We build control cabinets for pumps and fans and want our own three-pole fuse switch disconnector: a hand-worked switch that carries its own fuses and is turned by a handle on the cabinet door.
Fitters use it to isolate a motor circuit and to change fuses.

1. 30,000 a year. Factory cost at most 28 euros without fuse links.
2. 690 V AC, 63 A continuous, 55 kW motors, to IEC 60947-3. Impulse 12 kV.
3. Takes three BS 88 A3 links: M5 bolts at 73 mm centres, up to 22.2 mm thick and 85.8 mm long, losing up to 7.5 W each. No fan.
4. Off means that both ends of every fuse are dead.
5. Contact speed must not depend on the hand. The handle must not show OFF if contacts are welded.
6. Fuses can be reached only in OFF, and while they are exposed the switch cannot be turned on. Otherwise finger-safe (IP20).
7. A quarter turn, at most 4.5 N m, 10,000 cycles.
8. At most 125 mm wide, 150 mm high with fixings and 125 mm deep, door parts excepted. M5 screws into a steel back plate. At most 1.5 kg with handle and links.
9. The door's outer face lies 170 to 220 mm from the back plate and may hang 3 mm out of line. Our 1.5 mm doors already have a 22.5 mm hole and two holes for 4.2 mm screws, 36 mm apart. Splash must stay out.
10. Locks in OFF with a 6 mm padlock. The door is then held against a 200 N tug, and held in ON too.
11. Copper cables of 2.5 to 25 mm², tightened to 3 N m.
12. We have our own assembly, moulding and press shops. Regular suppliers do machining, sheet work, casting in several metals, forging, sintering, thermoset pressing, rubber, springs, printed parts, heat treatment and plating.

**Design reasoning**

**What the brief loads**

1. Three cases size the switch: 63 A for hours beside a 7.5 W fuse, 4.5 N m from the hand against any stop or lock, and 20,000 spring strokes (10,000 cycles).

2. The 12 kV impulse asks for about 14 mm of air, first of all across the open contacts on each side of the fuse.

**Where the mechanism goes**

3. It stands beside the poles, 37 mm wide, with three poles at 25 mm pitch: 112 mm. Placed behind the poles, its 61 mm would bring the depth to about 175 mm against 125 allowed.

4. The pitch comes from the fuse: a 22.2 mm link, about 0.2 mm of air on each side, and the bay's walls.

5. Each pole is its own closed box of two halves, split in the plane of the contacts. A single three-pole tray would need deep cores and contacts threaded in from the ends. Here the contacts lie in grooves and the second half traps them. Repeating the pole serves the cost aim: one mould makes all left halves, and one makes all right halves, the last without the core for the interlock window.

**Four breaks in a 25 mm slice**

6. A rotor in each pole carries two blade pairs and swings 45°. Each break opens about 8 mm. One break per side would miss 14 mm; two in series give about 16 mm, and they leave the fuse dead at both ends.

7. Blades are 7 x 1.52 mm copper, in pairs: 63 / 21.3 = 3.0 A/mm². Fixed tongues are 8 x 2.28 mm: 63 / 18.2 = 3.5 A/mm². All are silver plated. Stainless U springs press each bead with about 11 N (estimate).

8. The tongue edges are bevelled so that the beads climb them. The two bevels differ, 2.2 mm at 21° and 3.2 mm at 15°, so that the beads do not climb together. The price is a thin place: beside the wider bevel about 12.8 mm² remain, or 4.9 A/mm² over a few millimetres.

9. Eight steel plates per pole, two at each break, split the arcs.

**Taking the speed out of the hand**

10. A direct drive would let a slow hand draw the arc. Instead, the control shaft pushes a loose cam against two springs up to dead centre, 70° into the turn when closing and 72° when opening. The cam then has 52° of free play in which to run ahead, and it moves the contacts only past dead centre.

11. Two springs stand opposite each other, so their side forces cancel. A single spring of equal torque would press about 540 N on the bearings at dead centre.

12. Each spring has 2.1 mm wire, 12 mm outside, about 26 N/mm, and works between 33.3 and 25.0 mm. The hand feels most about 35° before dead centre: 2 x 197 N x 8.6 mm = 3.4 N m, plus friction.

13. The cam's horns swing a peg on the working shaft, which crosses the control shaft at 90°. Splines of eight teeth, two of them wider, pass the turn from rotor to rotor.

14. If contacts weld, the peg stays in its ON place. A finger on the control shaft meets it about 17° short of OFF.

**Keeping fingers and fuses apart**

15. A slide through the poles, cranked by the control shaft, bars a leg on each fuse cover outside OFF. When a cover opens, a sprung pawl follows its leg into the slide's notch and bars switching on. One slide serves three covers.

16. Vent grids at the top and bottom of each fuse bay make it a chimney for the fuse's heat.

**Reaching a door that moves**

17. A 6 mm square shaft slides in the hollow control shaft and is clamped by one set screw, which covers 170 to 220 mm without cutting. At 4.5 N m it twists about 2.4° over 135 mm; a 5 mm shaft would twist 5°.

18. The shaft's tip is 2.5 mm across and the funnel on the door 16.5 mm, so the tip is caught up to 7 mm aside.

19. A cross pin passes the door's keyhole only in OFF. Lifting the padlock flap slides a latch behind the pin, so the padlock also holds the door.

**Materials and processes at 30,000 a year**

20. Frames, housings, rotors and shrouds: injection-moulded PA6-GF30 V0, with main walls of about 2 mm (1 mm beside the fuses), draft, and slides for side openings. It insulates, resists flame and keeps the mass down. Covers, front cap and windows are polycarbonate V0, which bends further at snaps.

21. Control shaft, cam, door catch and latch: die-cast zinc. Milling their dogs and horns from bar would not suit the cost aim. The shaft's square bore is broached, because a drafted core would leave play.

22. Copper parts are stamped, and their bevels ground before plating. Feet, arc plates and spring guides are blanked. Box clamps are folded, tapped and case hardened.

23. Bought: fuse links, all screws but those of the terminals, spring washers, inserts, clinch nuts, detent ball, dowel and spring pins, circlip and O-rings.

**Order of assembly**

- Put inserts, springs and cam in the rear frame. A fixture holds the springs compressed until the cam is in.
- Add both shafts together, then the front frame, slide, indicator hub, detent and cap.
- Load the rotors and weld their halves. Fill each left housing and close it with the right.
- Plug the poles on in OFF, each pawl held back by a dummy leg. Fit four tie screws, then the feet.
- Bay by bay from the left, snap on the shroud, bolt in the fuse, and fit the cover, hinge pin and window. The pin goes in from the right, before the next shroud covers its hole.
- Fit the collar, square shaft, set screw and cross pin, then the handle.

**Check against the brief**

1. Cost: not costed, and to be worked out against the 28 euros before release. Repeated poles, shared moulds and standard bought parts serve it.
2. Rating: to be tested. Impulse: to be tested. The open gap is about 16 mm a side. Neighbouring fuse contacts lie 8 mm apart straight through the bay walls, but air has to pass beneath these: 4.5 mm down, 2.7 under both walls and 7 slanting up again, about 14 in all by estimate. That is just what 12 kV asks, with nothing to spare, so this path must be measured on moulded parts. The bevelled necks are the places to watch for heat.
3. Fuses: met for size, with only about 0.2 mm a side, so no thicker link fits. Temperature to be tested.
4. Dead fuse: met, two breaks at each end.
5. Hand-independent speed: missed with dry contacts, to be tested with greased ones. On opening the springs give about 2.1 N m against 1.8 of contact drag (estimates), so the contacts must stay greased. Dry ones could stall and hold an arc, so softer contact springs must cut the drag until these open too; their force has to be worked out, and both the heat at 63 A and a short circuit tested with it, since lightly pressed beads weld sooner. Welded contacts: met in position, the handle stops 17° short; the peg's strength against a forcing hand is to be tested.
6. Interlock: met in function, strength to be tested. At 4.5 N m a barred slide takes 4,500 / 8.5 = 530 N, and its notched necks rely on the wall windows to keep them straight. Finger safety: to be tested.
7. Quarter turn: met, 90° between stops. Torque: 3.4 N m before friction, to be tested. Life: to be tested. The springs reach about 980 MPa; their estimated fatigue margin is about 1.0 at 100,000 strokes, where 1.2 is good practice. The duty is 20,000, for which the margin has yet to be worked out. A wider coil has no room, so a margin under 1.2 there calls for shot-peened springs.
8. Size: met, about 113 wide over the screw heads, 136 high over the feet and 114 deep (125, 150 and 125 allowed). M5 fixing: met, the feet end in forks 5.5 mm wide. Mass: about 1.2 kg of 1.5 allowed, met.
9. Door distance: met; at 220 mm the shaft still fills all 23 mm of the square bore. 3 mm out of line: missed on near doors. The funnel catches the shaft, but then has to bend it (3 mm x 3EI/L³): about 80 N at 220 mm, but 320 N and some 770 MPa at 170 mm, more than drawn C45 stands. The shaft needs a joint of its own, just in front of the collar at 170 mm, that lets only its front part tilt about 2° (3 mm in 80), and the keyhole and the grip's bore need play for that tilt. The joint must stay straight while the door is open, so that the funnel still catches the tip, and carry the 4.5 N m and the 200 N tug, and it adds cost. Door holes: met, the 19.5 mm funnel passes the 22.5 mm hole and the screws sit 36 mm apart. Splash: gasket and O-rings, to be tested.
10. Padlock: met, but narrowly: with the flap lifted 25°, its 6.5 mm hole clears the top of the grip by only about 0.2 mm. Against 4.5 N m the plunger and its socket take 4,500 / 20 = 225 N, strength to be tested. The door is held in both positions; the 200 N tug is to be tested, since it hangs on the set screw's friction, about 350 N by estimate. There is no tool release for the door in ON. Welded contacts, which stop the handle short of OFF, therefore keep the door shut too: the buyer must be asked how fitters are then to get in.
11. Cables: met for size, with 8 mm of clamp travel for a stranded 25 mm² conductor of about 6.6 mm. Tightening to 3 N m: to be tested.
12. Shops: met for moulding, pressing, casting, machining, springs, heat treatment and plating. Ultrasonic welding and cold heading (terminal screws, lock plunger) are not on the brief's list, so it is still open who does them: a question for the buyer.

The model that follows doesn't yet contain the changes named under 5 and 9. The one under 5 holds up its release altogether, and the one under 9 holds it up for near doors.

design.py (build123d, millimetres) builds the pieces and their assembly, and ends with product, the parts list, where each made piece names the folder of its shop programs. Its other words: bodies: what moves as one, the first standing still; joins: how the copies of a body hold; joints: a tree, each at 0 in the pose drawn; flexible: thin and springy; stops: copies that meet at the end of a range; loops: pins that close a linkage; couples: gears, screws, belts and cables; followers: pushed along until they touch; springs: their two ends; order: each copy with the way it comes from, and how far; show: about six seconds of the product at work; stands: false if it is held, hung or bolted down; mounted: what a wall, door or bench holds; along: threaded on before the wire is fixed; pushed: stays until it is moved on; limbs: a latch, tab or flap that bends as part of its piece; yearly: how many are made in a year; spec: the ratings, loads, sizes and flows of such a product; tools: tool points with their payload. Part 1 of 2:

FILE: design.py
"""Three-pole 63 A fuse switch disconnector with a padlockable door handle, in its OFF position."""
from math import atan2, cos, degrees, hypot, radians, sin, sqrt, tan

from build123d import *


# Mechanism, fuse bays and handle: X right, Y up from the shaft, Z forward from the back face.
FRAME_W, PITCH, HALF_H, WALL, DRAFT = 37, 25, 52, 2, 0.6
CORNER_R, RIB_R, SHUT_OFF = 1.2, 0.6, 3  # inside corners and rib roots of the mouldings; lean of the edges at which a mould's halves shut
SPLIT, FRAME_D, CAP_BACK, CAP_D, NOSE_D = 33, 61, 69.2, 71, 84
HUB_Z = 64.7  # back of the indicator hub
THROW, SWING = 90, 45  # of the handle; of the rotors
RING_D, SPLINE_D, SPLINE_ROOT, SPLINE_L, KEY_W, TOOTH_W = 26, 19.5, 14, 5.8, 4.4, 3
CRANK_R, SEAT_Y, SPRING_Z, SEAT_D, SEAT_L, STEM_L, GUIDE_L = 12, 47, 8.3, 5, 5, 26, 5  # over-centre springs
CAM_OFF, CAM_ON = 65, 55  # the cam's turn from dead centre to its stops
FREE_PLAY, SLACK = 52, 5  # of the control shaft's dogs in the cam: in all, and ahead of them in OFF
CAM_Z, CAM_R, HORN, PEG_X = 16.5, 16, 55.6, 13.1  # the horns reach the peg only past dead centre
DOG_R, DOG_Z, DOG_H, DOG, FINGER = 10.3, 18.7, 3.8, (-100, -20), 30
STOP, STOP_ANGLE, LIMIT_R, LIMIT_W, LIMIT_Z = Pos(-5.6, -1), 17, 13.5, 6, 53.5  # stops of the cam and of the control shaft
LOBE_Y, LOBE_R, BALL_D, DETENT_L = 9.4, 5, 8, 24  # detent of the handle
LOCK_R, LOCK_Y, LOCK_W, LOCK_NECK, LOCK_T, LOCK_PIN, LEG_X, LEG_Z = 12, 27.6, 5, 2.9, 3.2, 5, -8, 57.5  # cover interlock
HOOK_X, HOOK_Y, NOTCH_X, NOTCH_Z = (1.6, 7.9), 48, (1.1, 8.4), 65  # the front cap's hooks, and the windows over them
SQUARE, SHAFT_L, COLLAR_D, COLLAR_BORE, COLLAR_FLATS, COLLAR_L = 6, 180, 16.5, 11.9, 10.2, 7
SQUARE_BORE, POINT_D, POINT_ANGLE = 6.1, 2.5, 30
FOOT_W, FOOT_T, FOOT_IN, FOOT_SUNK, FOOT_SCREW, FOOT_TIP = 11.5, 1.9, 6.5, 0.8, 48.5, 68
FRAME_SCREWS = [(x, s * y) for x, y in ((-14, 32.5), (13.5, 47.6)) for s in (1, -1)]
SHROUD_Z, SEAM_END, SEAM_MID, COVER_BACK, COVER_D, HINGE_Y, HINGE_Z = 68, 103.5, 107, 110.4, 112, -48, 99.65
SHROUD_W, SEAM_GAP, BAY_W, BAY_DRAFT, PANE_W, PANE_H, COVER_OPEN = 25, 0.2, 23, 0.5, 21, 27, 120
LEDGE_D, SNAP_ROOM = 6, 0.25  # depth of a cover's ledges, and how far the window's barbs reach past them
FUSE_D, FUSE_L, FUSE_CENTRES, TAG_L, TAG_W, TAG_T = 22.2, 56.4, 73, 85.8, 8.7, 1.2  # BS 88 A3

# Poles: X forward from the rotor's axis, Y up, Z to the left from the middle of the pole.
SHOULDER, PAD_X, TOWER_W, TOWER_H, JOURNAL_D = 44, 39, 19, 7, 24
TERMINAL = Location((23.5, 53.3), 10)  # mouth of the screw hole, tilted so that a screwdriver clears the fuse cover
PEG_D, PEG_H, SKIRT, SKIRT_WALL = 5.6, 1, 9, 3.3
TIES = [(x, s * y) for x, y in ((-27.5, 41.5), (14, 36.5)) for s in (1, -1)]
CONTACT_R, TONGUE_W, STRIP_T, BEND_R = 22.5, 8, 2.28, 2
LEADS, LEAD_R = {45: (2.2, 21), 135: (3.2, 15)}, (17, 27)  # width and angle of a tongue's bevels, which the beads climb one after the other; ground, not coined
BLADE_W, BLADE_T, BLADE_Y, BEAD_H, SPACER_T, SPACER_L = 7, 1.52, (3, 11), 0.5, 2.7, 23
CLIP_W, CLIP_T, CLIP_R, CLIP_LEG, DRUM_R, DRUM_T = 10, 0.46, 2, 2.5, 16, 5.9
ARC_R, ARC_T, ARC_ANGLES = 21, 1.21, [tongue - a for tongue in (45, 135, 225, 315) for a in (19, 27)]
HEAD_X, HEAD_D, HEAD_H, SCREW_L = -8.3, 9, 3.5, 14  # M6 terminal screw, sunk out of a finger's reach
PAWL_X, PAWL_Y, PAWL_W, PAWL_Z, PAWL_T, PAWL_TOP, PAWL_TRAVEL = 9, 28, 4.4, 6.3, 4, 35.5, 6.5
CAGE_W, CAGE_L, CAGE_H, CAGE_T, CAGE_R, OPENING = 10, 10.5, 10, 1.9, 1, 8  # for 2.5 to 25 mm2
FINGER_X, STRIP_Y = HEAD_X - SCREW_L, -9
BLADE_Z = STRIP_T / 2 + BEAD_H + BLADE_T  # as on the tongues; off them each blade closes 0.3 onto its spacer

# Handle: Z forward from the back of its base.
DOOR_D, BASE_D, BASE_H, GRIP_D, WAIST_W, HUB_D = 216, 66, 15, 57, 32, 16
KNOB_W, KNOB_L, KNOB_Z, KNOB_H, CROWN_R, FLAP_W, FLAP_TOP = 38, 62, 36, 46, 150, 17, 22
KNOB_WALL, DECK_Z, LIP_H, PIVOT_Y, PIVOT_Z, PLUNGER_Y, PLUNGER_Z, WELL_Z = 2.3, 30, 1, -9, 40.5, -20, 39.5, 24
SHAFT_TIP, CROSS_PIN_Z, CIRCLIP_Z, SEAL_Z, DOOR_SCREW_X, CATCH_T = 20, 6, 5.8, 11, 18, 1.5
CROSS_PIN_D, CROSS_PIN_L, DOOR_GAP, DOOR_T = 2.5, 12, 1, 1.5  # the door's sheet, with a 22.5 hole, lies between the catch and the screw heads
PUSH_Z, PUSH_SEAL, LATCH_Z, LATCH_T, LATCH_W, LATCH_TRAVEL = 7.5, 4.6, 0.6, 1.5, 20.6, 3.4  # the padlock's door latch
LATCH_SPRING, CATCH_SCREWS, CATCH_BOSS = Vector(7, -13, 4.2), [(16, -14), (-16, -14)], 2

# Coil springs: outside and wire
MAIN_SPRING, RETURN_SPRING, DETENT_SPRING, LOCK_SPRING, LOCK_SPRING_L = (12, 2.1), (6, 0.5), (7.5, 0.9), (4, 0.4), 11

CUT, KEEP = Mode.SUBTRACT, Mode.INTERSECT
UP = (Align.CENTER, Align.CENTER, Align.MIN)
SIDES = (1, -1)
CAM_THROW = CAM_OFF + CAM_ON
CRANK = Vector(0, CRANK_R).rotate(Axis.Z, CAM_OFF)
LOBE = Vector(0, -LOBE_Y).rotate(Axis.Z, THROW / 2)
BALL = Vector(0, LOBE.Y - sqrt((LOBE_R + BALL_D / 2)**2 - LOBE.X**2), (FRAME_D + CAP_BACK) / 2)
DETENT_Y = BALL.Y - sqrt((BALL_D / 2)**2 - (DETENT_SPRING[0] / 2 - DETENT_SPRING[1])**2) - DETENT_L
SLIDE_X, TOE_Y = FRAME_D - SPLIT, LOCK_Y + LOCK_NECK + 0.3
SPRING_L = hypot(CRANK.X, SEAT_Y - CRANK.Y) - SEAT_L - GUIDE_L
RETURN_L = PLUNGER_Z - 2 - WELL_Z


def rect(x0, x1, y0, y1):
    return [(x0, y0), (x1, y0), (x1, y1), (x0, y1)]


def mirrored(corners):
    """A whole outline from the corners of its right half."""
    return corners + [(-x, *rest) for x, *rest in corners[::-1]]


def radial(angle, r, offset, *radius):
    """A corner at r along the ray at this angle, offset to its left."""
    return (*tuple(Vector(r, offset).rotate(Axis.Z, angle))[:2], *radius)


def sector(r, start, end):
    """A face between two rays."""
    with BuildSketch() as sketch:
        with BuildLine():
            arc = CenterArc((0, 0), r, start, end - start)
            Polyline(arc @ 1, (0, 0), arc @ 0)
        make_face()
    return sketch.face()


def outline(corners):
    """A face from corners (x, y) or (x, y, radius)."""
    with BuildSketch() as sketch:
        Polygon([c[:2] for c in corners], align=None)
        for x, y, radius in (c for c in corners if len(c) == 3):
            fillet(sketch.vertices().sort_by_distance((x, y, 0))[0], radius)
    return sketch.face()


def pad(shape, z0, z1, mode=Mode.ADD, taper=DRAFT):
    """A pad or pocket from z0 that narrows toward z1 by its draft."""
    face = outline(shape) if isinstance(shape, list) else shape
    solid = Solid.extrude(Pos(Z=z0) * face, (0, 0, z1 - z0))
    walls = [f for f in solid.faces() if abs(f.normal_at().Z) < 0.5]
    add(solid.draft(walls, Plane((0, 0, z0), z_dir=(0, 0, z1 - z0)), taper) if taper else solid, mode=mode)


def post(d, z0, z1, mode=Mode.ADD, taper=DRAFT):
    """A round pad or pocket."""
    pad(Face(Wire.make_circle(d / 2)), z0, z1, mode, taper)


def rounded(room, mouth, radius=CORNER_R):
    """A moulding's room with all corners rounded but those at the height of its mouth."""
    return room.fillet(radius, [e for e in room.edges() if abs(e.center().Z - mouth) > 0.1])


def hollow(shape, z0, z1, mode=CUT, taper=DRAFT, radius=CORNER_R):
    """A pocket with round inside corners."""
    with BuildPart() as room:
        pad(shape, z0, z1, taper=taper)
    add(rounded(room.part, z0, radius), mode=mode)


def across(corners, x0, x1, mode=Mode.ADD):
    """A profile in (y, z), extruded from x0 to x1."""
    add(Solid.extrude(Plane.YZ.offset(x0) * outline(corners), (x1 - x0, 0, 0)), mode=mode)


def rib(corners, x, thickness):
    """The same as a rib that hangs from its highest corner, with draft on both flanks."""
    solid = Solid.extrude(Plane.YZ.offset(x - thickness / 2) * outline(corners), (thickness, 0, 0))
    root = Plane((0, 0, max(c[1] for c in corners)), z_dir=(0, 0, -1))
    add(solid.draft(solid.faces().filter_by(Axis.X), root, DRAFT))


def rod(d, y, z, x0, x1, mode=Mode.ADD):
    """A pin or hole along X."""
    add(Solid.make_cylinder(d / 2, abs(x1 - x0), Plane((x0, y, z), z_dir=(x1 - x0, 0, 0))), mode=mode)


def spline(play=0, turn=0):
    """The coupling between modules: eight teeth, two of them wider as keys."""
    with BuildSketch() as sketch:
        for k in range(4):
            Rectangle((TOOTH_W if k else KEY_W) + play, RING_D, rotation=turn + 45 * k)
        Circle((SPLINE_ROOT + play) / 2)
        Circle((SPLINE_D + play) / 2 - 0.15, mode=KEEP)
    return sketch.face()


# Mechanism

def frame_shell(face, ties, boss):
    """What the two frames share: a tray from the split to its face, screw bosses, half of each bearing and blocks for the tie inserts."""
    w, way = FRAME_W / 2, 1 if face > SPLIT else -1
    floor, top = face - way * WALL, HALF_H - abs(face - SPLIT) * tan(radians(DRAFT))
    side = mirrored([(HALF_H, SPLIT), (top, face)])
    with BuildPart() as shell:
        across(side, -w, w)
        hollow(rect(WALL - w, w - WALL, WALL - HALF_H, HALF_H - WALL), SPLIT, floor)
        with Locations(FRAME_SCREWS):
            post(boss, floor + way, SPLIT)
        across(side, -w, w, KEEP)
        for s, (x, y) in zip(SIDES, ties):
            pad(rect(10.2, w - 1, y - 4.2, y + 4.2), floor, SPLIT + x - way * 4)
            pad(rect(14, w - 1, s * 47, s * 51), floor, SPLIT)
        rod(RING_D + 0.3, 0, SPLIT, -w, -14, CUT)
        rod(SPLINE_D + 0.3, 0, SPLIT, 14, w, CUT)
    return shell.part


def tie_seats(ties):
    """Peg sockets and holes for heat-set inserts in a frame's right wall."""
    for x, y in ties:
        rod(PEG_D + 0.2, y, SPLIT + x, FRAME_W / 2 - PEG_H, FRAME_W, CUT)
        rod(4, y, SPLIT + x, 11.5, FRAME_W, CUT)


def detent_rails(end, z0, z1):
    """The detent's ball and spring run between two rails on the front frame and two on the cap."""
    for s in SIDES:
        pad(rect(s * 3.45, s * 4.9, end, -10), z0, z1)


def make_rear_frame():
    w = FRAME_W / 2
    with BuildPart() as frame:
        add(frame_shell(0, TIES[:2], 7.4))
        post(18.4, 1, SPRING_Z - 1.2)  # track under the spring guides
        post(15.6, SPRING_Z - 1.2, 3.1, CUT)
        post(12.5, 3.1, 0, CUT)
        with Locations(STOP):
            pad([(-x, s * x * tan(radians(STOP_ANGLE))) for x, s in ((5.2, 1), (12, 1), (12, -1), (5.2, -1))], 1, CAM_Z + 2)
        with Locations(Rot(), Rot(Z=180)):
            pad(rect(-4.2, 4.2, SEAT_Y - 1.8, HALF_H - 1), 1, 14)  # cradles of the spring seats
            with Locations((0, SEAT_Y)):
                post(SEAT_D + 0.4, 14, WALL, CUT)
        with Locations(FRAME_SCREWS):
            post(2.45, SPLIT, 20, CUT)
            post(3.4, 0, 18, CUT)
        tie_seats(TIES[:2])
        for s in SIDES:
            with Locations((FOOT_IN - w, s * FOOT_SCREW)):
                pad(rect(-5.5, 3, -s * 3, s * 2.5), 1, 9)
                post(2.5, 0, 9, CUT)
                pad(rect(-5.85, 5.85, -s * 4.6, s * 5), 0, FOOT_SUNK, CUT, 0)
            rod(5.8, s * TIES[0][1], SPLIT + TIES[0][0], -w, 1.4 - w, CUT)
        for y, z in ((44, 15), (37, 21)):
            rod(2.6, y, z, -w, 3 - w, CUT)
    return frame.part


def insert_cores(mode=Mode.ADD):
    for x, y in TIES[2:]:
        pad(rect(12.3, 16.4, y - 2, y + 2), FRAME_D, SPLIT + x + 4, mode)


def hook_windows(mode=Mode.ADD):
    for s in SIDES:
        pad(rect(*NOTCH_X, s * (HOOK_Y - 0.2), s * 54), FRAME_D, 50, mode, SHUT_OFF)


def make_front_frame():
    w, floor = FRAME_W / 2, FRAME_D - WALL
    with BuildPart() as frame:
        add(frame_shell(FRAME_D, TIES[2:], 9))
        post(12.3, floor, FRAME_D, CUT)
        with Locations(FRAME_SCREWS):
            post(6.3, FRAME_D, SPLIT + 2.5, CUT)
            post(3.2, SPLIT + 2.5, SPLIT, CUT)
        tie_seats(TIES[2:])
        insert_cores(CUT)
        pad(rect(LIMIT_R - 4, LIMIT_R, LIMIT_W / 2 + 0.03, 14), floor + 1, LIMIT_Z)  # stops at OFF and ON
        pad(rect(-14, -LIMIT_W / 2 - 0.03, -LIMIT_R, 4 - LIMIT_R), floor + 1, LIMIT_Z)
        for s in SIDES:
            pad(rect(-3.2, 0, s * 46.2, s * 51), floor + 1, SPLIT)  # fingers that keep the spring seats down
            pad(rect(-2.8, -0.4, s * 46.7, s * 49.7), SPLIT, SPRING_Z + 6.3)
            across(mirrored([(LOCK_Y - 0.2, FRAME_D), (LOCK_Y - 0.3, CAP_BACK), (4.6, CAP_BACK), (4.4, 63)]), s * (w - WALL), s * w)
        hook_windows(CUT)
        pad(rect(WALL - w - 0.1, w - WALL + 0.1, -30, 30), CAP_BACK, FRAME_D, CUT)
        pad(rect(-10, w - WALL, LOCK_Y + LOCK_W + 0.15, 34.2), FRAME_D, FRAME_D + LOCK_T)  # guides of the lock slide
        pad(rect(-14.4, -11, 3.5, 6.85), FRAME_D, FRAME_D + LOCK_T)
        detent_rails(DETENT_Y - 1, FRAME_D, BALL.Z - 2.2)
        pad(rect(-5.5, 5.5, DETENT_Y - 2.4, DETENT_Y + 0.04), FRAME_D, CAP_BACK - 0.3)
        with GridLocations(4.7, 0, 4, 1):
            across(rect(HALF_H - 0.5, HALF_H, 39.5, 41.5), 1.1, 3.6, CUT)
        for y, z in ((-44, 51), (-37, 45), (-1, 48.5)):
            rod(2.6, y, z, -w, 3 - w, CUT)
        across(rect(-5, 1, 51.5, 54), -w, 3 - w, CUT)
    return frame.part


def make_front_cap():
    w, back = FRAME_W / 2, CAP_BACK
    with BuildPart() as cap:
        across(mirrored([(50.2, back), (50.3, FRAME_D), (51.8, FRAME_D), (51.7, CAP_D - 1.5), (50.2, CAP_D)]), -w, w - 0.1)
        post(COLLAR_D + 0.5, back, CAP_D, CUT)
        detent_rails(DETENT_Y + 1, back, BALL.Z + 2.2)
        for s in SIDES:
            pad(rect(s * 14.7, s * 16.35, -6, 6), back, FRAME_D + 0.5)
            pad(rect(s * 16.4, s * 20, -4.5, 4.5), CAP_D, back, CUT, 0)
            pad(rect(*NOTCH_X, s * 49.8, s * 53), FRAME_D, NOTCH_Z, CUT, SHUT_OFF)
            hook = [(0, back), (0, 58.95), (-0.7, 58.95), (-0.7, 58.4), (0.4, 56), (1.1, 56), (1.25, back)]
            across([(s * (HOOK_Y + y), z) for y, z in hook], *HOOK_X)
        with Locations(Rot(), Rot(Z=THROW)):
            pad(rect(-0.4, 0.4, 10, 13.5), CAP_D, CAP_D - 0.3, CUT, 0)  # ON and OFF ticks
    return cap.part


def make_spring_cam():
    """Loose on the control shaft: the dogs push it to dead centre, then the springs throw it ahead of the hand."""
    with BuildPart() as cam:
        for s in SIDES:
            post(2 * CAM_R, CAM_Z, CAM_Z + s * 1.7, taper=2)
        for s, turn in zip(SIDES, (0, CAM_THROW)):
            with Locations(Rot(Z=turn) * STOP * Rot(Z=-s * STOP_ANGLE)):
                pad(rect(-20, 8, -s * 0.1, -s * 20), CAM_Z - 2, CAM_Z + 2, CUT, 0)  # faces that stop OFF and ON
        horns = [CAM_THROW / 2 - s * HORN for s in SIDES]
        pad(sector(CAM_R + 1, *horns), CAM_Z - 2, CAM_Z + 2, CUT, 0)
        with Locations([Rot(Z=a) for a in horns]):
            rod(4, 0, CAM_Z, 9, CAM_R - 0.2)
        post(2 * DOG_R, CAM_Z, DOG_Z - 0.1, taper=2)
        post(2 * DOG_R, CAM_Z, CAM_Z - 1.7, taper=2)
        with Locations(Rot(), Rot(Z=180)):
            pad(sector(DOG_R - 0.1, DOG[1] + FREE_PLAY - SLACK, DOG[0] + 180 - SLACK), DOG_Z - 0.1, DOG_Z + DOG_H, taper=1)
        post(15, DOG_Z + DOG_H, DOG_Z - 0.1, CUT, 2)
        with Locations(CRANK, -CRANK):
            post(6.2, CAM_Z - 1, SPRING_Z + 1.1, taper=1.5)
            post(4, SPRING_Z + 1.1, SPRING_Z - 1.1)
            post(3.9, SPRING_Z - 1.1, SPRING_Z - 3.3, taper=28)  # finds the guide's eye
        post(15.2, CAM_Z, 3.2)
        post(12.75, DOG_Z, 3, CUT)
    return cam.part


def make_control_shaft(bore=SQUARE_BORE, taper=0):
    shoulder = FRAME_D - WALL - 0.2
    with BuildPart() as shaft:
        post(12.6, DOG_Z, 0.2)
        post(14.5, DOG_Z, shoulder)
        post(12.05, shoulder, NOSE_D)
        with Locations(Rot(), Rot(Z=180)):
            pad(sector(DOG_R, *DOG), DOG_Z, DOG_Z + DOG_H, taper=1)
        pad(sector(CAM_R, DOG[1] - FINGER, DOG[1]), DOG_Z, DOG_Z + 2.5, taper=1)  # meets the peg of welded contacts, so that the handle cannot show OFF
        pad(rect(4, LIMIT_R, -LIMIT_W / 2, LIMIT_W / 2), LIMIT_Z, shoulder)  # limiter tooth
        for s in SIDES:
            pad(rect(-6, 6, s * 4.9, s * 8), NOSE_D, HUB_Z - 0.1, CUT)  # flats that key the indicator hub and the collar
        post(10, 0.2, FRAME_D, CUT)
        pad(Face.make_rect(bore, bore), NOSE_D, FRAME_D, CUT, taper)  # broached for the 6 mm square shaft
        with Locations(Rot(Z=-90)):
            rod(3.4, 0, NOSE_D - COLLAR_L / 2, 0, 8, CUT)
    return shaft.part


def make_working_shaft():
    """Along X, with its peg toward -Z; the control shaft passes between its two crossbars."""
    w, r = FRAME_W / 2, RING_D / 2
    with BuildPart() as shaft:
        with BuildSketch():
            Polygon((-w, 5.6), (-w, r), (-16.3, r), (-16.3, r + 1), (-14, r + 1), (-12, r - 1), (15.4, r - 1),
                    (15.4, 11), (16.3, 11), (16.3, SPLINE_D / 2), (w, SPLINE_D / 2), (w, 5.6), align=None)
        revolve(axis=Axis.X)
        with Locations(Rot(Y=90)):
            pad(spline(), w, w + SPLINE_L)
            pad(spline(0.25), -w, -12.3, CUT)
            post(11.6, w + SPLINE_L, 10, CUT)
        for s in SIDES:
            for z in (0, r + 1):
                with BuildSketch(Plane.XY.offset(s * z)):
                    Rectangle(21.4 + z / 40, 16.1 + 2 * z * tan(radians(SWING / 2)))
            loft(ruled=True, mode=CUT)
        for z, length, width in ((2 - r, 8.6, 4.5), (-20, 4.8, 4.3)):  # the peg tapers like a gear tooth
            with BuildSketch(Plane((PEG_X, 0, z))):
                SlotOverall(length, width, rotation=90)
        loft(ruled=True)
    return shaft.part


GUIDE = mirrored([(2, 25, 1), (2, 8.5, 0.6), (3.8, 8.5, 0.6), (3.8, GUIDE_L, 0.2), (5.8, GUIDE_L, 0.6), (5.8, 3, 1), (4.1, 1.5, 1), (4.1, -4.1, 4)])
GUIDE_T, GUIDE_EYE = 1.9, 4.2


def make_spring_guide():
    with BuildPart() as guide:
        pad(GUIDE, 0, GUIDE_T, taper=0)
        Hole(GUIDE_EYE / 2)
    return guide.part


def make_spring_seat():
    """It rocks in the rear frame; the guide's tail slides in its socket."""
    with BuildPart() as seat:
        post(SEAT_D, 0, 6.1)
        post(1.8, 6.1, 0, CUT)
        pad(rect(-1.15, 1.15, 0, SEAT_L - 1), 0, 5.5)
        pad(rect(-6, 6, SEAT_L - 2, SEAT_L), 0, 5.8)
        mirror(about=Plane.XY)
        with Locations(Rot(X=-90)):
            post(7.5, SEAT_L - 0.5, STEM_L, taper=0)
            pad(rect(-2.25, 2.25, -1.2, 1.2), STEM_L, SEAT_L + 2, CUT)
    return seat.part


def keyed_bore(d, flats):
    """A bore with two flats, for the control shaft's nose."""
    with BuildSketch() as bore:
        Circle(d / 2)
        Rectangle(flats, d, mode=KEEP)
    return bore.face()


def make_indicator_hub():
    """Keyed on the control shaft; its crank pin moves the lock slide, and the detent's ball presses its lobe toward OFF or ON."""
    with BuildPart() as hub:
        post(COLLAR_D, HUB_Z, NOSE_D - COLLAR_L)
        with Locations(Rot(Z=THROW / 2)):
            pad(mirrored([(6, 0), (3.6, LOCK_R + 3.3, 3.4)]), HUB_Z, HUB_Z + 3.6)
            for z in (HUB_Z + 2.2, HUB_Z - 1.3):
                pad(mirrored([(LOBE_R, -6.4), (LOBE_R, -LOBE_Y - LOBE_R, LOBE_R - 0.01)]), HUB_Z, z)
            with Locations((0, LOCK_R)):
                post(LOCK_PIN, HUB_Z, FRAME_D + 0.3)
        pad(Rot(Z=90) * keyed_bore(12.15, 10.45), HUB_Z, NOSE_D, CUT)
        pad(rect(-9, -7.6, -0.6, 0.6), NOSE_D - COLLAR_L, CAP_D, CUT)  # index against the cap's ticks
    return hub.part


def make_lock_slide():
    """It runs through the poles. The cover legs pass its notches only in OFF, and the pawl of an open cover stands in its notch."""
    legs = [FRAME_W / 2 + (k + 0.5) * PITCH + LEG_X for k in range(3)]
    x, top, slot, notch = -LOCK_R * sin(radians(THROW / 2)), LOCK_Y + LOCK_W, LOCK_PIN / 2 + 0.1, 2.5
    with BuildPart() as slide:
        pad([(x - 7, 7, 1), (x + 7, 7, 1), (x + 7, LOCK_Y, 1.5), (legs[2] - notch, LOCK_Y), (legs[2] - notch, top), (x - 7, top, 2)], 0, LOCK_T)
        with Locations((x, 0)):
            pad(mirrored([(slot, 6), (slot, LOCK_R + slot + 0.3, 2.4)]), LOCK_T, 0, CUT)
        for leg in legs[:2]:
            pad(rect(leg - notch, leg + notch, LOCK_Y + LOCK_NECK, 40), LOCK_T, 0, CUT)
    return slide.part


def make_collar():
    with BuildPart() as collar:
        Cylinder(COLLAR_D / 2, COLLAR_L)
        chamfer(collar.edges().sort_by(Axis.Z)[-1], 0.5)
        extrude(keyed_bore(COLLAR_BORE, COLLAR_FLATS), COLLAR_L, both=True, mode=CUT)
        rod(3, 0, 0, 0, COLLAR_D, CUT)  # M3 through a flat
    return collar.part


def make_square_shaft():
    with BuildPart() as shaft:
        Box(SQUARE, SQUARE, SHAFT_L, align=UP)
        with BuildSketch(Plane.XZ):  # the point finds the handle's funnel
            Polygon((POINT_D / 2, SHAFT_L), (SQUARE, SHAFT_L - (SQUARE - POINT_D / 2) / tan(radians(POINT_ANGLE))), (SQUARE, SHAFT_L), align=None)
        revolve(mode=CUT)
        rod(CROSS_PIN_D, 0, SHAFT_L - SHAFT_TIP + CROSS_PIN_Z, -SQUARE, SQUARE, CUT)
    return shaft.part


FOOT = mirrored([(FOOT_W / 2, -4.5, 1), (FOOT_W / 2, FOOT_TIP - FOOT_SCREW, 1.4), (2.75, FOOT_TIP - FOOT_SCREW, 1), (2.75, 11.5, 2)])  # fork for M5
FOOT_HOLE, FOOT_SINK = 3.3, 5.6


def make_foot():
    with BuildPart() as foot:
        pad(FOOT, 0, FOOT_T, taper=0)
        with Locations((0, 0, FOOT_T)):
            CounterSinkHole(FOOT_HOLE / 2, FOOT_SINK / 2, counter_sink_angle=90)
    return foot.part


# Poles

def pole_blank():
    """The outer form of a housing half."""
    front = SHROUD_Z - SPLIT
    with BuildPart() as blank:
        steps = [(-SPLIT, 53), (-19, 53), (-19, SHOULDER), (front, SHOULDER)]
        pad(steps + [(x, -y) for x, y in steps[::-1]], 0, PITCH / 2)
        pad(rect(30, PAD_X, 0.1 - SHOULDER, SHOULDER - 0.1), 0, 10.9)  # spigot in the shroud, for creepage
        for s in SIDES:
            pad([(v.X, s * v.Y) for v in ((TERMINAL * Pos(c)).position for c in rect(-44, 0, -12, TOWER_H))], 0, TOWER_W / 2)
    return blank.part


def rim_notches(out, mode=Mode.ADD):
    """The openings for fuse contact, nut, screwdriver and cable at one end of a housing half, reaching so far out."""
    pad(rect(PAD_X - WALL - 0.1, PAD_X + out, 18.25, 27.25), 0, 3.2, mode, SHUT_OFF)
    rod(9, FUSE_CENTRES / 2, 0, 35, PAD_X + out, mode)
    with Locations(TERMINAL):
        rod(7.5, 0, 0, HEAD_X, out, mode)
        pad(rect(FINGER_X - CAGE_L, FINGER_X - STRIP_T, TOWER_H - 0.4, TOWER_H + out), 0, 4.1, mode, SHUT_OFF)


def pole_half(bore, back_wall=WALL):
    """What the two housing halves share."""
    side, rear = PITCH / 2, back_wall - SPLIT
    floor, grip = side - WALL, STRIP_T / 2 + 0.03
    with BuildPart() as half:
        add(pole_blank())
        hollow([(rear, -3), (33, -3), (33, 42), (-21, 42), (-21, 51), (-31, 51), (-31, 43), (rear, 40)], 0, floor)
        hollow(rect(30, PAD_X - WALL, -3, 42), 0, 9.2)
        pad(rect(35.2, 38, 17, 28.5), 9.5, 0)
        pad(rect(34, 40, 18.4, 27.1), 0, grip, CUT, 0)  # slot for the fuse contact
        rim_notches(1, CUT)
        pad(rect(18, 20.5, SHOULDER, 62), TOWER_W / 2, TOWER_W / 2 - 1, CUT, 0)  # groove for the shroud's barb
        with Locations(TERMINAL):
            back, head = FINGER_X - CAGE_L - CAGE_T - 1.8, HEAD_X + HEAD_H + 0.1
            hollow([(-48, -13), (-1.8, -13), (-1.8, -7), (back, -7), (back, 5.2), (-48, 5.2)], 0, 7.5)
            pad([(back - 0.2, -7.2), (-25.5, -7.2), (-25.5, -5.4), (back - 0.2, -4.5)], floor + 0.5, 0)
            hollow(rect(FINGER_X + 0.05 - CAGE_L - CAGE_T, head - 1.5, -5.25, 5.25), 0, CAGE_W / 2 + CAGE_T + 0.2, radius=0.4)  # clears the box clamp's cut edges
            pad(rect(FINGER_X - STRIP_T - 0.1, FINGER_X + 0.1, -8, 0), 0, 4.1, CUT)
            pad(rect(FINGER_X - CAGE_L, FINGER_X - STRIP_T, 0, TOWER_H - 1.2), 0, 4.1, CUT)  # cable entry; its finger guard is broken out for cables that fill it
            with Locations(Pos(FINGER_X - STRIP_T - 2.8) * Rot(Z=90)):
                rod(5, 0, 0, 5, 8, CUT)
            rod(HEAD_D + 0.3, 0, 0, HEAD_X, head, CUT)
            pad(rect(-3.1, -1.5, -5.25, 5.25), 0, 6.8, CUT)
        with Locations(TIES[::2]):
            post(8.4, floor + 0.5, 0)
        split(bisect_by=Plane.ZX)
        mirror(about=Plane.XZ)
        post(bore + 4, floor + 0.5, DRUM_T + 0.2)
        post(bore + 0.3, DRUM_T, side, CUT)
        with PolarLocations(0, 4, 45):
            pad(rect(27.8, 30, -5.7, 5.7), floor + 0.5, 0)  # ribs that pinch the tongues
            fillet(half.edges(Select.NEW), RIB_R)
            pad(rect(27, 31, -TONGUE_W / 2 - 0.05, TONGUE_W / 2 + 0.05), 0, grip, CUT, 0)
        with PolarLocations(0, 4, sum(ARC_ANGLES[:2]) / 2):
            pad([(19.3, -3.5), (32, -4.5), (32, 4.5), (19.3, 3.5)], floor + 0.5, 6.3)
        with Locations([Rot(Z=a) for a in ARC_ANGLES]):
            pad(rect(ARC_R - 0.05, ARC_R + 9.05, -0.65, 0.65), 6.3, 10.05, CUT, 0)
            pad(rect(ARC_R - 0.65, ARC_R + 9.65, -1.25, 1.25), 6.3, 7.3, CUT, 35)  # gathers the plate as the pole is closed
    return half.part


def slide_window(side):
    pad(rect(SLIDE_X - 0.1, SLIDE_X + LOCK_T + 0.3, LOCK_Y - 0.15, LOCK_Y + LOCK_W + 0.15), side * (PITCH / 2 - WALL - RIB_R), side * PITCH / 2, CUT, 0)


def make_left_housing():
    root, low, high, seat = PITCH / 2 - 1, PAWL_Y - PAWL_W / 2 - 0.15, PAWL_Y + PAWL_W / 2 + 0.15, PAWL_X - LOCK_SPRING_L + 0.03
    with BuildPart() as housing:
        add(pole_half(JOURNAL_D, SKIRT_WALL))
        slide_window(1)
        pad(rect(-30.85, -29.75, -TIES[0][1], TIES[0][1]), 0, -SKIRT)  # from peg to peg: 14 mm from live copper to the back plate
        pad([(seat - 1.5, low - 1.5), (SLIDE_X + 1.5, low - 1.5), (SLIDE_X + 1.5, LOCK_Y - 0.4), (SLIDE_X - 0.2, LOCK_Y - 0.4), (SLIDE_X - 0.2, low), (seat, low),
             (seat, high), (17, high), (17, 35), (11, 35), (11, high + 1.4), (seat - 1.5, high + 1.4)], root, PAWL_Z)  # the pawl's track and stop
        pad(rect(17, SLIDE_X + LOCK_T, PAWL_TOP + 0.15, PAWL_TOP + 1.6), root, 9.3)
        with Locations(TIES):
            post(PEG_D, 0, -SKIRT)  # pegs that also insulate the tie screws
            post(PEG_D, PITCH / 2, PITCH / 2 + PEG_H)
            post(3.65, PITCH / 2 + PEG_H, -SKIRT, CUT)
        across(rect(29.7, 41.8, -LEG_X - 1.4, -LEG_X + 1.4), 36, 40, CUT)  # for the cover's leg
    return housing.part


def arc_vent(end, mode=Mode.ADD):
    pad(rect(-18, -13, end * 41, end * 45), -PITCH / 2, -TOWER_W / 2, mode, SHUT_OFF)


def make_end_housing():
    """The right half of the last pole."""
    side = PITCH / 2
    with BuildPart() as housing:
        add(pole_half(SPLINE_D).mirror(Plane.XY))
        for s in SIDES:
            pad(rect(-32, -22.5, s * 44.8, s * 52), 1 - side, FOOT_IN - side + 3)
            with Locations(Pos(-SPLIT, s * FOOT_SCREW, FOOT_IN - side) * Rot(Y=90)):
                post(2.5, 0, 9.5, CUT)
                pad(rect(-7, 7, -s * 4.6, s * 5), -1, FOOT_SUNK, CUT, 0)
            arc_vent(s, CUT)
        pad(rect(-31, -29.65, -TIES[0][1] - 0.1, TIES[0][1] + 0.1), 0, -SKIRT - 0.2, CUT)
        x, y = SLIDE_X - 0.2, LOCK_Y + LOCK_W + 0.3
        pad([(-1, PAWL_Y - 0.7), (x, PAWL_Y - 0.7), (x, y), (x + 3.2, y), (x + 3.2, y + 2), (x - 2, y + 2), (x - 2, PAWL_Y + 1.3), (-1, PAWL_Y + 1.3)],
            1.5 - side, PAWL_Z - 0.15)  # closes the pawl's track and backs it against the slide
        fillet(housing.edges(Select.NEW), RIB_R)
        with Locations(TIES):
            post(PEG_D + 0.2, -side, PEG_H - side, CUT)
            post(PEG_D + 0.2, 0, -SKIRT - 0.2, CUT)
            post(3.3, -SKIRT - 0.2, -side, CUT)
    return housing.part


def make_right_housing():
    with BuildPart() as housing:
        add(make_end_housing())
        slide_window(-1)
    return housing.part


def make_cover_pawl():
    """It follows the leg of an opening cover into the lock slide's notch, and so bars switching on."""
    low, high, nose, stop = PAWL_Y - PAWL_W / 2, PAWL_Y + PAWL_W / 2, LEG_Z - SPLIT, SLIDE_X - 0.2 - PAWL_TRAVEL
    with BuildPart() as pawl:
        pad([(PAWL_X, low), (stop, low), (stop, TOE_Y), (nose, TOE_Y), (nose, PAWL_TOP, 0.5), (18.5, PAWL_TOP, 0.5), (18.5, high, 0.8), (PAWL_X, high)], 0, PAWL_T)
    return pawl.part


def blade_outline(play=0, reach=CONTACT_R, corner=3):
    w, low, high = BLADE_W / 2 + play, BLADE_Y[0] - play, BLADE_Y[1] + play
    return mirrored([(low + w * 2**0.5, low, 2), radial(45, reach + w, -w, corner), radial(45, reach + w, w, corner), (high - w * 2**0.5, high, 2)])


def blade_slots(mode=Mode.ADD):
    with Locations(Rot(), Rot(Z=180)):
        pad(blade_outline(0.25), 0, BLADE_Z + 0.15, mode, SHUT_OFF)


def rotor_drum():
    """Half of the drum in which two blade pairs float."""
    with BuildPart() as drum:
        post(2 * DRUM_R, 0, DRUM_T)
        blade_slots(CUT)
        with Locations(Rot(), Rot(Z=180)):
            pad(rect(-5.2, 5.2, BLADE_Y[0] + 0.5, BLADE_Y[1] + CLIP_R + CLIP_T + 0.15), 0, BLADE_Z + CLIP_T + 0.3, CUT)
            pad([(8.5, -1.2), (13.7, -5), (13.7, 5), (8.5, 1.2)], 0, 3.9, CUT)
    return drum.part


def make_rotor_socket():
    with BuildPart() as rotor:
        add(rotor_drum())
        post(JOURNAL_D, DRUM_T, PITCH / 2 - 0.1)
        pad(spline(0.25, SWING / 2), PITCH / 2, DRUM_T, CUT)
        pad(rect(-6, 6, -1.2, 1.2), DRUM_T, 1.8, CUT)
        pad(rect(-6.9, 6.9, -1.15, 1.15), 0, -3.5)  # tongue that keys the two halves
    return rotor.part


def make_end_plug():
    """The last pole's rotor ends flush with its housing."""
    with BuildPart() as rotor:
        add(rotor_drum())
        post(SPLINE_D, DRUM_T, PITCH / 2)
        post(11.6, PITCH / 2 + SPLINE_L, DRUM_T, CUT)
        pad(rect(-7, 7, -1.2, 1.2), 0, 3.9, CUT)
    return rotor.part


def make_rotor_plug():
    with BuildPart() as rotor:
        add(make_end_plug())
        pad(spline(0, -SWING / 2), PITCH / 2, PITCH / 2 + SPLINE_L)
        post(11.6, PITCH / 2 + SPLINE_L, DRUM_T, CUT)
    return rotor.part


BEADS, BEAD_D = [radial(a, CONTACT_R, 0) for a in (45, 135)], 3


def make_blade():
    """Its two beads ride up on the tongues, and press there with about 11 N each."""
    with BuildPart() as blade:
        pad(blade_outline(), 0, BLADE_T, taper=0)
        with Locations(BEADS):
            post(BEAD_D + 2 * BEAD_H, BLADE_T, BLADE_T + BEAD_H, taper=45)
            post(BEAD_D + 2 * BEAD_H, 0, BEAD_H, CUT, 45)
    return blade.part


def make_blade_spacer():
    """It keeps an open pair of blades apart. They rock on its inner edge, and the spring bears midway between there and the beads."""
    with BuildPart() as spacer:
        pad(blade_outline(0, 11.5, 1), 0, SPACER_T)
        pad(rect(-SPACER_L / 2, SPACER_L / 2, 0, DRUM_R), 0, SPACER_T, KEEP)  # flat ends, clear of the rotor, for the gate
    return spacer.part


def strip(points, t, r, width):
    """Folded strip about its middle line."""
    with BuildPart() as folded:
        with BuildSketch():
            with BuildLine():
                FilletPolyline(points, radius=r + t / 2)
            trace(line_width=t)
        extrude(amount=width / 2, both=True)
    return folded.part


CLIP = mirrored([(BLADE_Z + CLIP_T / 2, -CLIP_LEG), (BLADE_Z + CLIP_T / 2, CLIP_R + CLIP_T / 2)])
CAGE_X = (CAGE_W + CAGE_T) / 2
CAGE = [(CAGE_R - CAGE_W / 2 - 0.2, CAGE_L + CAGE_T), (CAGE_X, CAGE_L + CAGE_T), (CAGE_X, 0), (-CAGE_X, 0), (-CAGE_X, CAGE_L + 2 * CAGE_T + 0.05), (CAGE_X, CAGE_L + 2 * CAGE_T + 0.05)]


def make_contact_spring():
    return strip(CLIP, CLIP_T, CLIP_R, CLIP_W)


def make_box_clamp():
    with BuildPart() as clamp:
        add(strip(CAGE, CAGE_T, CAGE_R, CAGE_H))
        with Locations(Rot(Z=90)):
            rod(6, 0, 0, CAGE_L / 2, 2 * CAGE_L, CUT)  # M6 through both laps
    return clamp.part


def make_terminal_screw():
    with BuildPart() as screw:
        with BuildSketch(Plane.XZ):
            add(outline([(0, -SCREW_L), (2.2, -SCREW_L), (3, 0.8 - SCREW_L), (3, 0, 0.3), (HEAD_D / 2, 0), (HEAD_D / 2, HEAD_H, 0.4), (0, HEAD_H)]))
        revolve()
        across(rect(-0.6, 0.6, HEAD_H - 1.6, HEAD_H), -HEAD_D, HEAD_D, CUT)
    return screw.part


# A fixed contact is a tongue in the pole's middle plane and a flag, bent up from it along X where Y = 0.
FUSE_BEND = Location((PAD_X - BEND_R, 18.5), -90) * Rot(Y=180)
TERMINAL_BEND = TERMINAL * Pos(-54, STRIP_Y - STRIP_T - BEND_R)
ROOT_W, FLAG_Z, FLAG_W, RELIEF = 8.5, STRIP_T / 2 + BEND_R, 10.4, 2.4
NUT_X, NUT_HOLE = FUSE_CENTRES / 2 - 18.5, 6.4
KNEE_X, FINGER_L = 54 + FINGER_X - STRIP_T - BEND_R, 11.8
FLAG = [(0, FLAG_W, 1.2), (0, FLAG_Z), (ROOT_W, FLAG_Z), (ROOT_W + RELIEF, FLAG_Z, 1.1)]
FUSE_FLAG = FLAG + [(ROOT_W + RELIEF, -6.5, 1.2), (NUT_X + 7, -6.5, 1.2), (NUT_X + 7, FLAG_W, 1.2)]


def terminal_flag(end):
    return FLAG + [(ROOT_W + RELIEF, -4, 1.2), (end, -4), (end, 4), (23, 4, 2), (16.5, FLAG_W, 2)]


def tongue(angle, bend):
    """The tongue's corners, from the far end of the bend round to its start."""
    w, tip = TONGUE_W / 2 * (1 if angle < 90 else -1), CONTACT_R - TONGUE_W / 2
    knees = (34.2, 30.2) if angle < 90 else (30.6, 34.6)
    corners = [radial(angle, knees[0], w, 1.2), radial(angle, tip, w, 3.5), radial(angle, tip, -w, 3.5), radial(angle, knees[1], -w, 1.2)]
    return [(ROOT_W, 0), *((*tuple((bend.inverse() * Pos(x, y)).position)[:2], r) for x, y, r in corners), (0, 0)]


def fixed_contact(angle, bend, flag):
    width, slope = LEADS[angle]
    flat, run = TONGUE_W / 2 - width, width + 0.5
    bevel = [(flat, STRIP_T / 2), (flat + run, STRIP_T / 2), (flat + run, STRIP_T / 2 - run * tan(radians(slope)))]
    with BuildPart() as contact:
        pad(tongue(angle, bend), -STRIP_T / 2, STRIP_T / 2, taper=0)
        revolve(contact.faces().sort_by(Axis.Y)[-1], Axis((0, 0, FLAG_Z), (1, 0, 0)), 90)
        with Locations(Rot(X=90)):
            pad(flag, -BEND_R, -BEND_R - STRIP_T, taper=0)
        with Locations([bend.inverse() * Rot(Z=angle) * Rot(X=a) for a in (0, 180)]):
            for s in SIDES:
                across([(s * y, z) for y, z in bevel], *LEAD_R, CUT)
    return contact.part


def make_fuse_contact():
    with BuildPart() as contact:
        add(fixed_contact(45, FUSE_BEND, FUSE_FLAG))
        with Locations(Pos(NUT_X) * Rot(Z=90)):
            rod(NUT_HOLE, 0, 0, 1, 6, CUT)
    return contact.part


def make_terminal_contact():
    with BuildPart() as contact:
        add(fixed_contact(135, TERMINAL_BEND, terminal_flag(KNEE_X)))
        revolve(contact.faces().sort_by(Axis.X)[-1], Axis((KNEE_X, 2 * BEND_R + STRIP_T, 0), (0, 0, 1)), 90)
        extrude(contact.faces().sort_by(Axis.Y)[-1], FINGER_L)
    return contact.part


ARC_PLATE = mirrored([(5.5, 5.8, 2), (5.5, 0, 0.6), (10, 0, 0.6), (10, 9, 0.6)])  # the blades sweep through its notch


def make_arc_plate():
    with BuildPart() as plate:
        pad(ARC_PLATE, 0, ARC_T, taper=0)
    return plate.part


# Fuse bays

def seam(gap=0):
    """The line between shroud and cover, seen from the side."""
    return [(y, z + gap) for y, z in ((39, SEAM_END), (36, SEAM_MID), (-26, SEAM_MID), (-29, SEAM_END))]


def fuse_bay(mode=Mode.ADD):
    """The room in a shroud, with a rib for the latch and two for the hinge pin."""
    w = BAY_W / 2
    pad(mirrored([(1.9, 49), (1.9, 50.7), (w, 50.7), (w, -45), (10.3, -45), (10.3, -50.7)]), SEAM_MID, SHROUD_Z + 1.5, mode, BAY_DRAFT)
    pad(rect(-w, w, -SHOULDER - 0.45, SHOULDER + 0.45), SEAM_MID, SHROUD_Z, mode, BAY_DRAFT)


def window_opening(mode=Mode.ADD):
    pad(Face.make_rect(PANE_W - 2, PANE_H - 2.1), COVER_D - LEDGE_D, COVER_D - 0.6, mode)


def hinge_relief(mode=Mode.ADD):
    """The slope of the cover's rim that lies on the shroud when it is open, clear of the screwdriver."""
    with Locations(Pos(0, HINGE_Y, HINGE_Z) * Rot(X=90 - COVER_OPEN)):
        across(rect(-10, 0, -2, HALF_H + HINGE_Y + 0.05), -2 * PITCH, 2 * PITCH, mode)


def make_fuse_shroud():
    w = SHROUD_W / 2
    with BuildPart() as shroud:
        across([(-HALF_H, SHROUD_Z), (HALF_H, SHROUD_Z), (HALF_H, SEAM_END), *seam(), (-HALF_H, SEAM_END, 4)], -w, w)
        fuse_bay(CUT)
        across(rect(-HALF_H, HINGE_Y, HINGE_Z - 3.1, SEAM_MID), -10.3, 10.3, CUT)  # the open cover's rim rests on the wall behind this notch
        rod(2, HINGE_Y, HINGE_Z, -w, w, CUT)
        for s in SIDES:
            across(rect(-HALF_H, HINGE_Y, HINGE_Z - 5.9, SEAM_MID), s * 7.1, s * 10.3, CUT)  # for the cover's ears
            arm = [(9.5, SHROUD_Z), (9.5, 53.45), (8.7, 53.45), (8.7, 52.9), (9.8, 51.2), (11.3, 51.2), (11.3, SHROUD_Z)]
            with Locations(Rot(X=90), Rot(Z=180) * Rot(X=90)):
                pad([(s * x, z) for x, z in arm], SHOULDER + 0.1, HALF_H - 0.5, taper=0)
        with BuildSketch(Plane.XZ.offset(HALF_H - 3.5), Plane.XZ.offset(-HALF_H)):
            with Locations([(x, 74) for x in (-9, -4.8, 0, 4.8, 9)]):
                Rectangle(2.2, 7.5)
            with Locations((-5, 88), (5, 88)):
                Rectangle(2, 13.5)
            with Locations((0, 83), (0, 92)):
                Rectangle(4.5, 2.4)  # the cover's latch catches in the front one
        with BuildSketch(Plane.XZ.offset(-HALF_H)):
            with Locations((-9.5, 85), (9.5, 85)):
                Rectangle(3, 2.4)
        extrude(amount=3.5, mode=CUT)
        across(rect(HALF_H - 1.5, HALF_H, 98.7, 101.3), -8.5, 8.5, CUT)  # the latch's rib runs on behind this vent
    return shroud.part


NICK = mirrored([(1.2, SEAM_MID), (0.8, SEAM_MID + 1.2)])  # in the cover's rim, for a fingernail


def make_fuse_cover():
    w, back, rim = PITCH / 2 - 0.3, COVER_BACK, SEAM_END + SEAM_GAP
    with BuildPart() as cover:
        pad(rect(-w, w, -HALF_H, HALF_H), rim, COVER_D)
        chamfer(cover.edges().group_by(Axis.Z)[-1].filter_by(Axis.X), 1.3)
        pad(rect(1.3 - w, w - 1.3, -50.6, 50.6), rim, back, CUT)
        across(seam(SEAM_GAP), -PITCH, PITCH, CUT)
        across(NICK, -PITCH, PITCH, CUT)
        hinge_relief(CUT)
        for s in SIDES:
            ear = [(HINGE_Y - 2.85, back + 0.2), (HINGE_Y - 2.65, HINGE_Z - 2.5, 2.5), (HINGE_Y + 2.5, HINGE_Z - 2.5, 2.5), (HINGE_Y + 2.7, back + 0.2)]
            rib(ear, s * 8.75, 2.8)
            pad(rect(-8, 8, s * 11.5, s * 13.9), back + 0.2, COVER_D - LEDGE_D)  # ledges for the window's hooks
        rod(2.3, HINGE_Y, HINGE_Z, -w, w, CUT)  # runs free on the pin, which is fast in the shroud
        latch = [(47.2, back), (47.4, 90.9), (48.3, 90.9), (49.7, 92.7), (49.7, 93.18), (48.75, 93.18), (48.75, rim), (49.5, rim), (49.6, back)]
        rib(latch, 0, 4.4)  # a screwdriver frees it through the shroud's top
        toe, heel = TOE_Y, LOCK_Y + LOCK_W + 0.4
        notch = [(toe, FRAME_D + LOCK_T + 1.6), (heel, FRAME_D + LOCK_T + 0.8), (heel, FRAME_D - 0.6), (toe, FRAME_D - 0.6)]
        rib([(toe - 0.5, back), *notch, (toe, LEG_Z), (PAWL_TOP, LEG_Z), (41.3, 72), (44, 85), (44.5, back)], LEG_X, 3)  # the lock slide catches this leg
        pad(rect(-PANE_W / 2 - 0.1, PANE_W / 2 + 0.1, -PANE_H / 2 - 0.1, PANE_H / 2 + 0.1), COVER_D, COVER_D - 0.6, CUT, 0)
        pad(rect(0, PANE_W / 2 + 0.6, -2, 2), COVER_D, COVER_D - 0.6, CUT, 0)  # room for the vestige of the window's gate
        window_opening(CUT)
        for y in (30, -38):
            across(rect(y - 0.3, y + 0.3, COVER_D - 0.4, COVER_D), -w, w, CUT)
        with BuildSketch(Plane.XY.offset(back)):
            for at, d in (((0, 23), 5.5), ((0, -23), 5.5), ((5.8, -48), 4)):  # two probe holes and an eye for a seal
                with Locations(at):
                    Circle(d / 2)
                    Rectangle(1.2, d + 1, mode=CUT)
        extrude(amount=2, mode=CUT)
    return cover.part


def make_window():
    barb = -LEDGE_D - SNAP_ROOM
    with BuildPart() as window:
        pad(rect(-PANE_W / 2, PANE_W / 2, -PANE_H / 2, PANE_H / 2), -0.6, 0.5)
        for y in (-10, -12):
            pad(rect(-9, 7, y - 0.5, y + 0.5), 0.5, 1, taper=20)
        hook = [(12.3, -0.6), (12.3, barb), (12.9, barb), (12.9, barb - 0.25), (12, barb - 1.55), (11.35, barb - 1.55), (11.25, -0.6)]
        for s in SIDES:
            across([(s * y, z) for y, z in hook], -6, 6)
    return window.part

# Handle

def make_handle_base():
    with BuildPart() as base:
        post(BASE_D, 0, BASE_H, taper=5)
        fillet(base.edges().sort_by(Axis.Z)[-1], 2.5)
        hollow(Face(Wire.make_circle(BASE_D / 2 - 2.5)), 0, BASE_H - 2.4, taper=5)
        post(HUB_D + 5, BASE_H - 1, CIRCLIP_Z + 1.1)
        post(HUB_D + 0.35, BASE_H, CIRCLIP_Z, CUT)
        with Locations([(s * DOOR_SCREW_X, 0) for s in SIDES]):
            post(9, BASE_H - 1, CATCH_T - DOOR_GAP)
            post(3.5, CATCH_T - DOOR_GAP, BASE_H - 2.4, CUT)
        with Locations((0, PLUNGER_Y)):
            post(8.5, BASE_H - 1, PUSH_Z)  # the plunger's only socket, at OFF; the sealed push pin closes it
            post(4.5, BASE_H, PUSH_Z, CUT, 0)
            post(5.1, PUSH_Z, PUSH_Z + 0.7, CUT, 30)
            pad(rect(-2.5, 2.5, -5.2, -3.25), BASE_H - 1, 3)  # backs the pin's head against the ramp's thrust, so that it cannot cock
        with Locations(CATCH_SCREWS):
            post(6.5, BASE_H - 1, CATCH_BOSS)
            post(2.5, CATCH_BOSS, BASE_H - 2.4, CUT)
        x, y, z = LATCH_SPRING
        for s in SIDES:  # seats and roofs of the latch's springs
            pad(rect(s * x - 0.8, s * x + 0.8, y - LOCK_SPRING_L + 0.5, y + 1), BASE_H - 1, z + 2.2)
            pad(rect(s * x - 2, s * x + 2, y - 0.1, y + 2.3), BASE_H - 1, z - 1.9)
        with Locations([Rot(Z=a) * Pos(Y=PLUNGER_Y) for a in (21, -21 - THROW)]):
            post(4.5, BASE_H - 1, BASE_H + 3)  # the plunger's well meets these just beyond OFF and ON
    return base.part


def grip_form(inset, top):
    """A cone with a scoop for the fingers on each side."""
    x = WAIST_W / 2 - inset
    with BuildPart() as form:
        post(GRIP_D - 2 * inset, BASE_H + 0.2, top, taper=4)
        with Locations(Rot(X=90), Rot(Z=180) * Rot(X=90)):
            pad([(x, 45), (x, 24 - 0.6 * inset, 12 + inset), (35, 15 - 1.1 * inset), (35, 45)], -35, 35, CUT, 0)
    return form.part


def stadium(inset=0):
    with BuildSketch() as sketch:
        SlotOverall(KNOB_L - 2 * inset, KNOB_W - 2 * inset, rotation=90)
    return sketch.face()


def grip_pocket(mode=Mode.ADD):
    """Room for the flap, open at its lower end."""
    with BuildSketch() as room:
        Circle(25)
        Rectangle(WAIST_W - 2 * WALL, KNOB_L, mode=KEEP)
    hollow(room.face(), KNOB_Z + LIP_H, DECK_Z, mode)
    pad(rect(-FLAP_W / 2 - 0.4, FLAP_W / 2 + 0.4, -35, 0), KNOB_Z + LIP_H, DECK_Z, mode)


def make_grip():
    with BuildPart() as grip:
        add(grip_form(0, KNOB_Z - 1))
        add(rounded(grip_form(WALL, DECK_Z - WALL), BASE_H + 0.2), mode=CUT)
        pad(stadium(), KNOB_Z, KNOB_Z - 2, taper=3)
        pad(stadium(KNOB_WALL + 0.1), KNOB_Z, KNOB_Z + LIP_H, taper=3)  # locates the cap for welding
        grip_pocket(CUT)
        for s in SIDES:
            pad(rect(s * (FLAP_W / 2 + 0.2), s * 12, PIVOT_Y - 3.5, PIVOT_Y + 3.5), DECK_Z, PIVOT_Z + 2.6)
        rod(3.15, PIVOT_Y, PIVOT_Z, -13, 13, CUT)  # the cap keeps the pin in
        with Locations((0, PLUNGER_Y)):  # well for the plunger and its spring
            post(12.4, DECK_Z - 1, WELL_Z - 2)
            post(7.6, WELL_Z - 2, BASE_H + 0.5)
            post(7.5, DECK_Z, WELL_Z, CUT)
            post(4.35, WELL_Z, BASE_H, CUT)
        r = HUB_D / 2
        with BuildSketch(Plane.XZ):  # hub with grooves for a DIN 471 circlip and an O-ring
            Polygon((0, 3), (r - 0.5, 3), (r, 5), (r, 13), (r + 0.2, DECK_Z - 1), (0, DECK_Z - 1), align=None)
            with Locations((r, CIRCLIP_Z + 0.5)):
                Rectangle(0.8, 1.1, mode=CUT)
            with Locations((r, SEAL_Z)):
                Rectangle(2, 2, mode=CUT)
        revolve()
        post(11.5, DECK_Z, SHAFT_TIP + 3.5, CUT)
        pad(rect(-3.24, 3.24, -3.24, 3.24), 3, SHAFT_TIP + 1, CUT)
        pad(rect(-4.2, 4.2, -4.2, 4.2), 3, 5, CUT, 28)  # lead-ins
        pad(rect(-6.5, 6.5, -2.2, 2.2), 3, 4.5, CUT, 28)
        pad(rect(-6.3, 6.3, -1.5, 1.5), 3, CROSS_PIN_Z + 2, CUT)  # the cross pin enters only when grip and switch agree
        across([(26, 21), (28.9, 21), (28.4, 28), (26, 28)], -0.6, 0.6)  # pointer
    return grip.part


def knob_form(inset=0):
    """The crowned head of the grip."""
    with BuildPart() as form:
        pad(stadium(inset), KNOB_Z, KNOB_H + 1, taper=3)
        rod(2 * (CROWN_R - inset), 0, KNOB_H - CROWN_R, -KNOB_W, KNOB_W, KEEP)
        fillet(form.faces().sort_by(Axis.Z)[-1].edges(), 3.5 - inset)
    return form.part
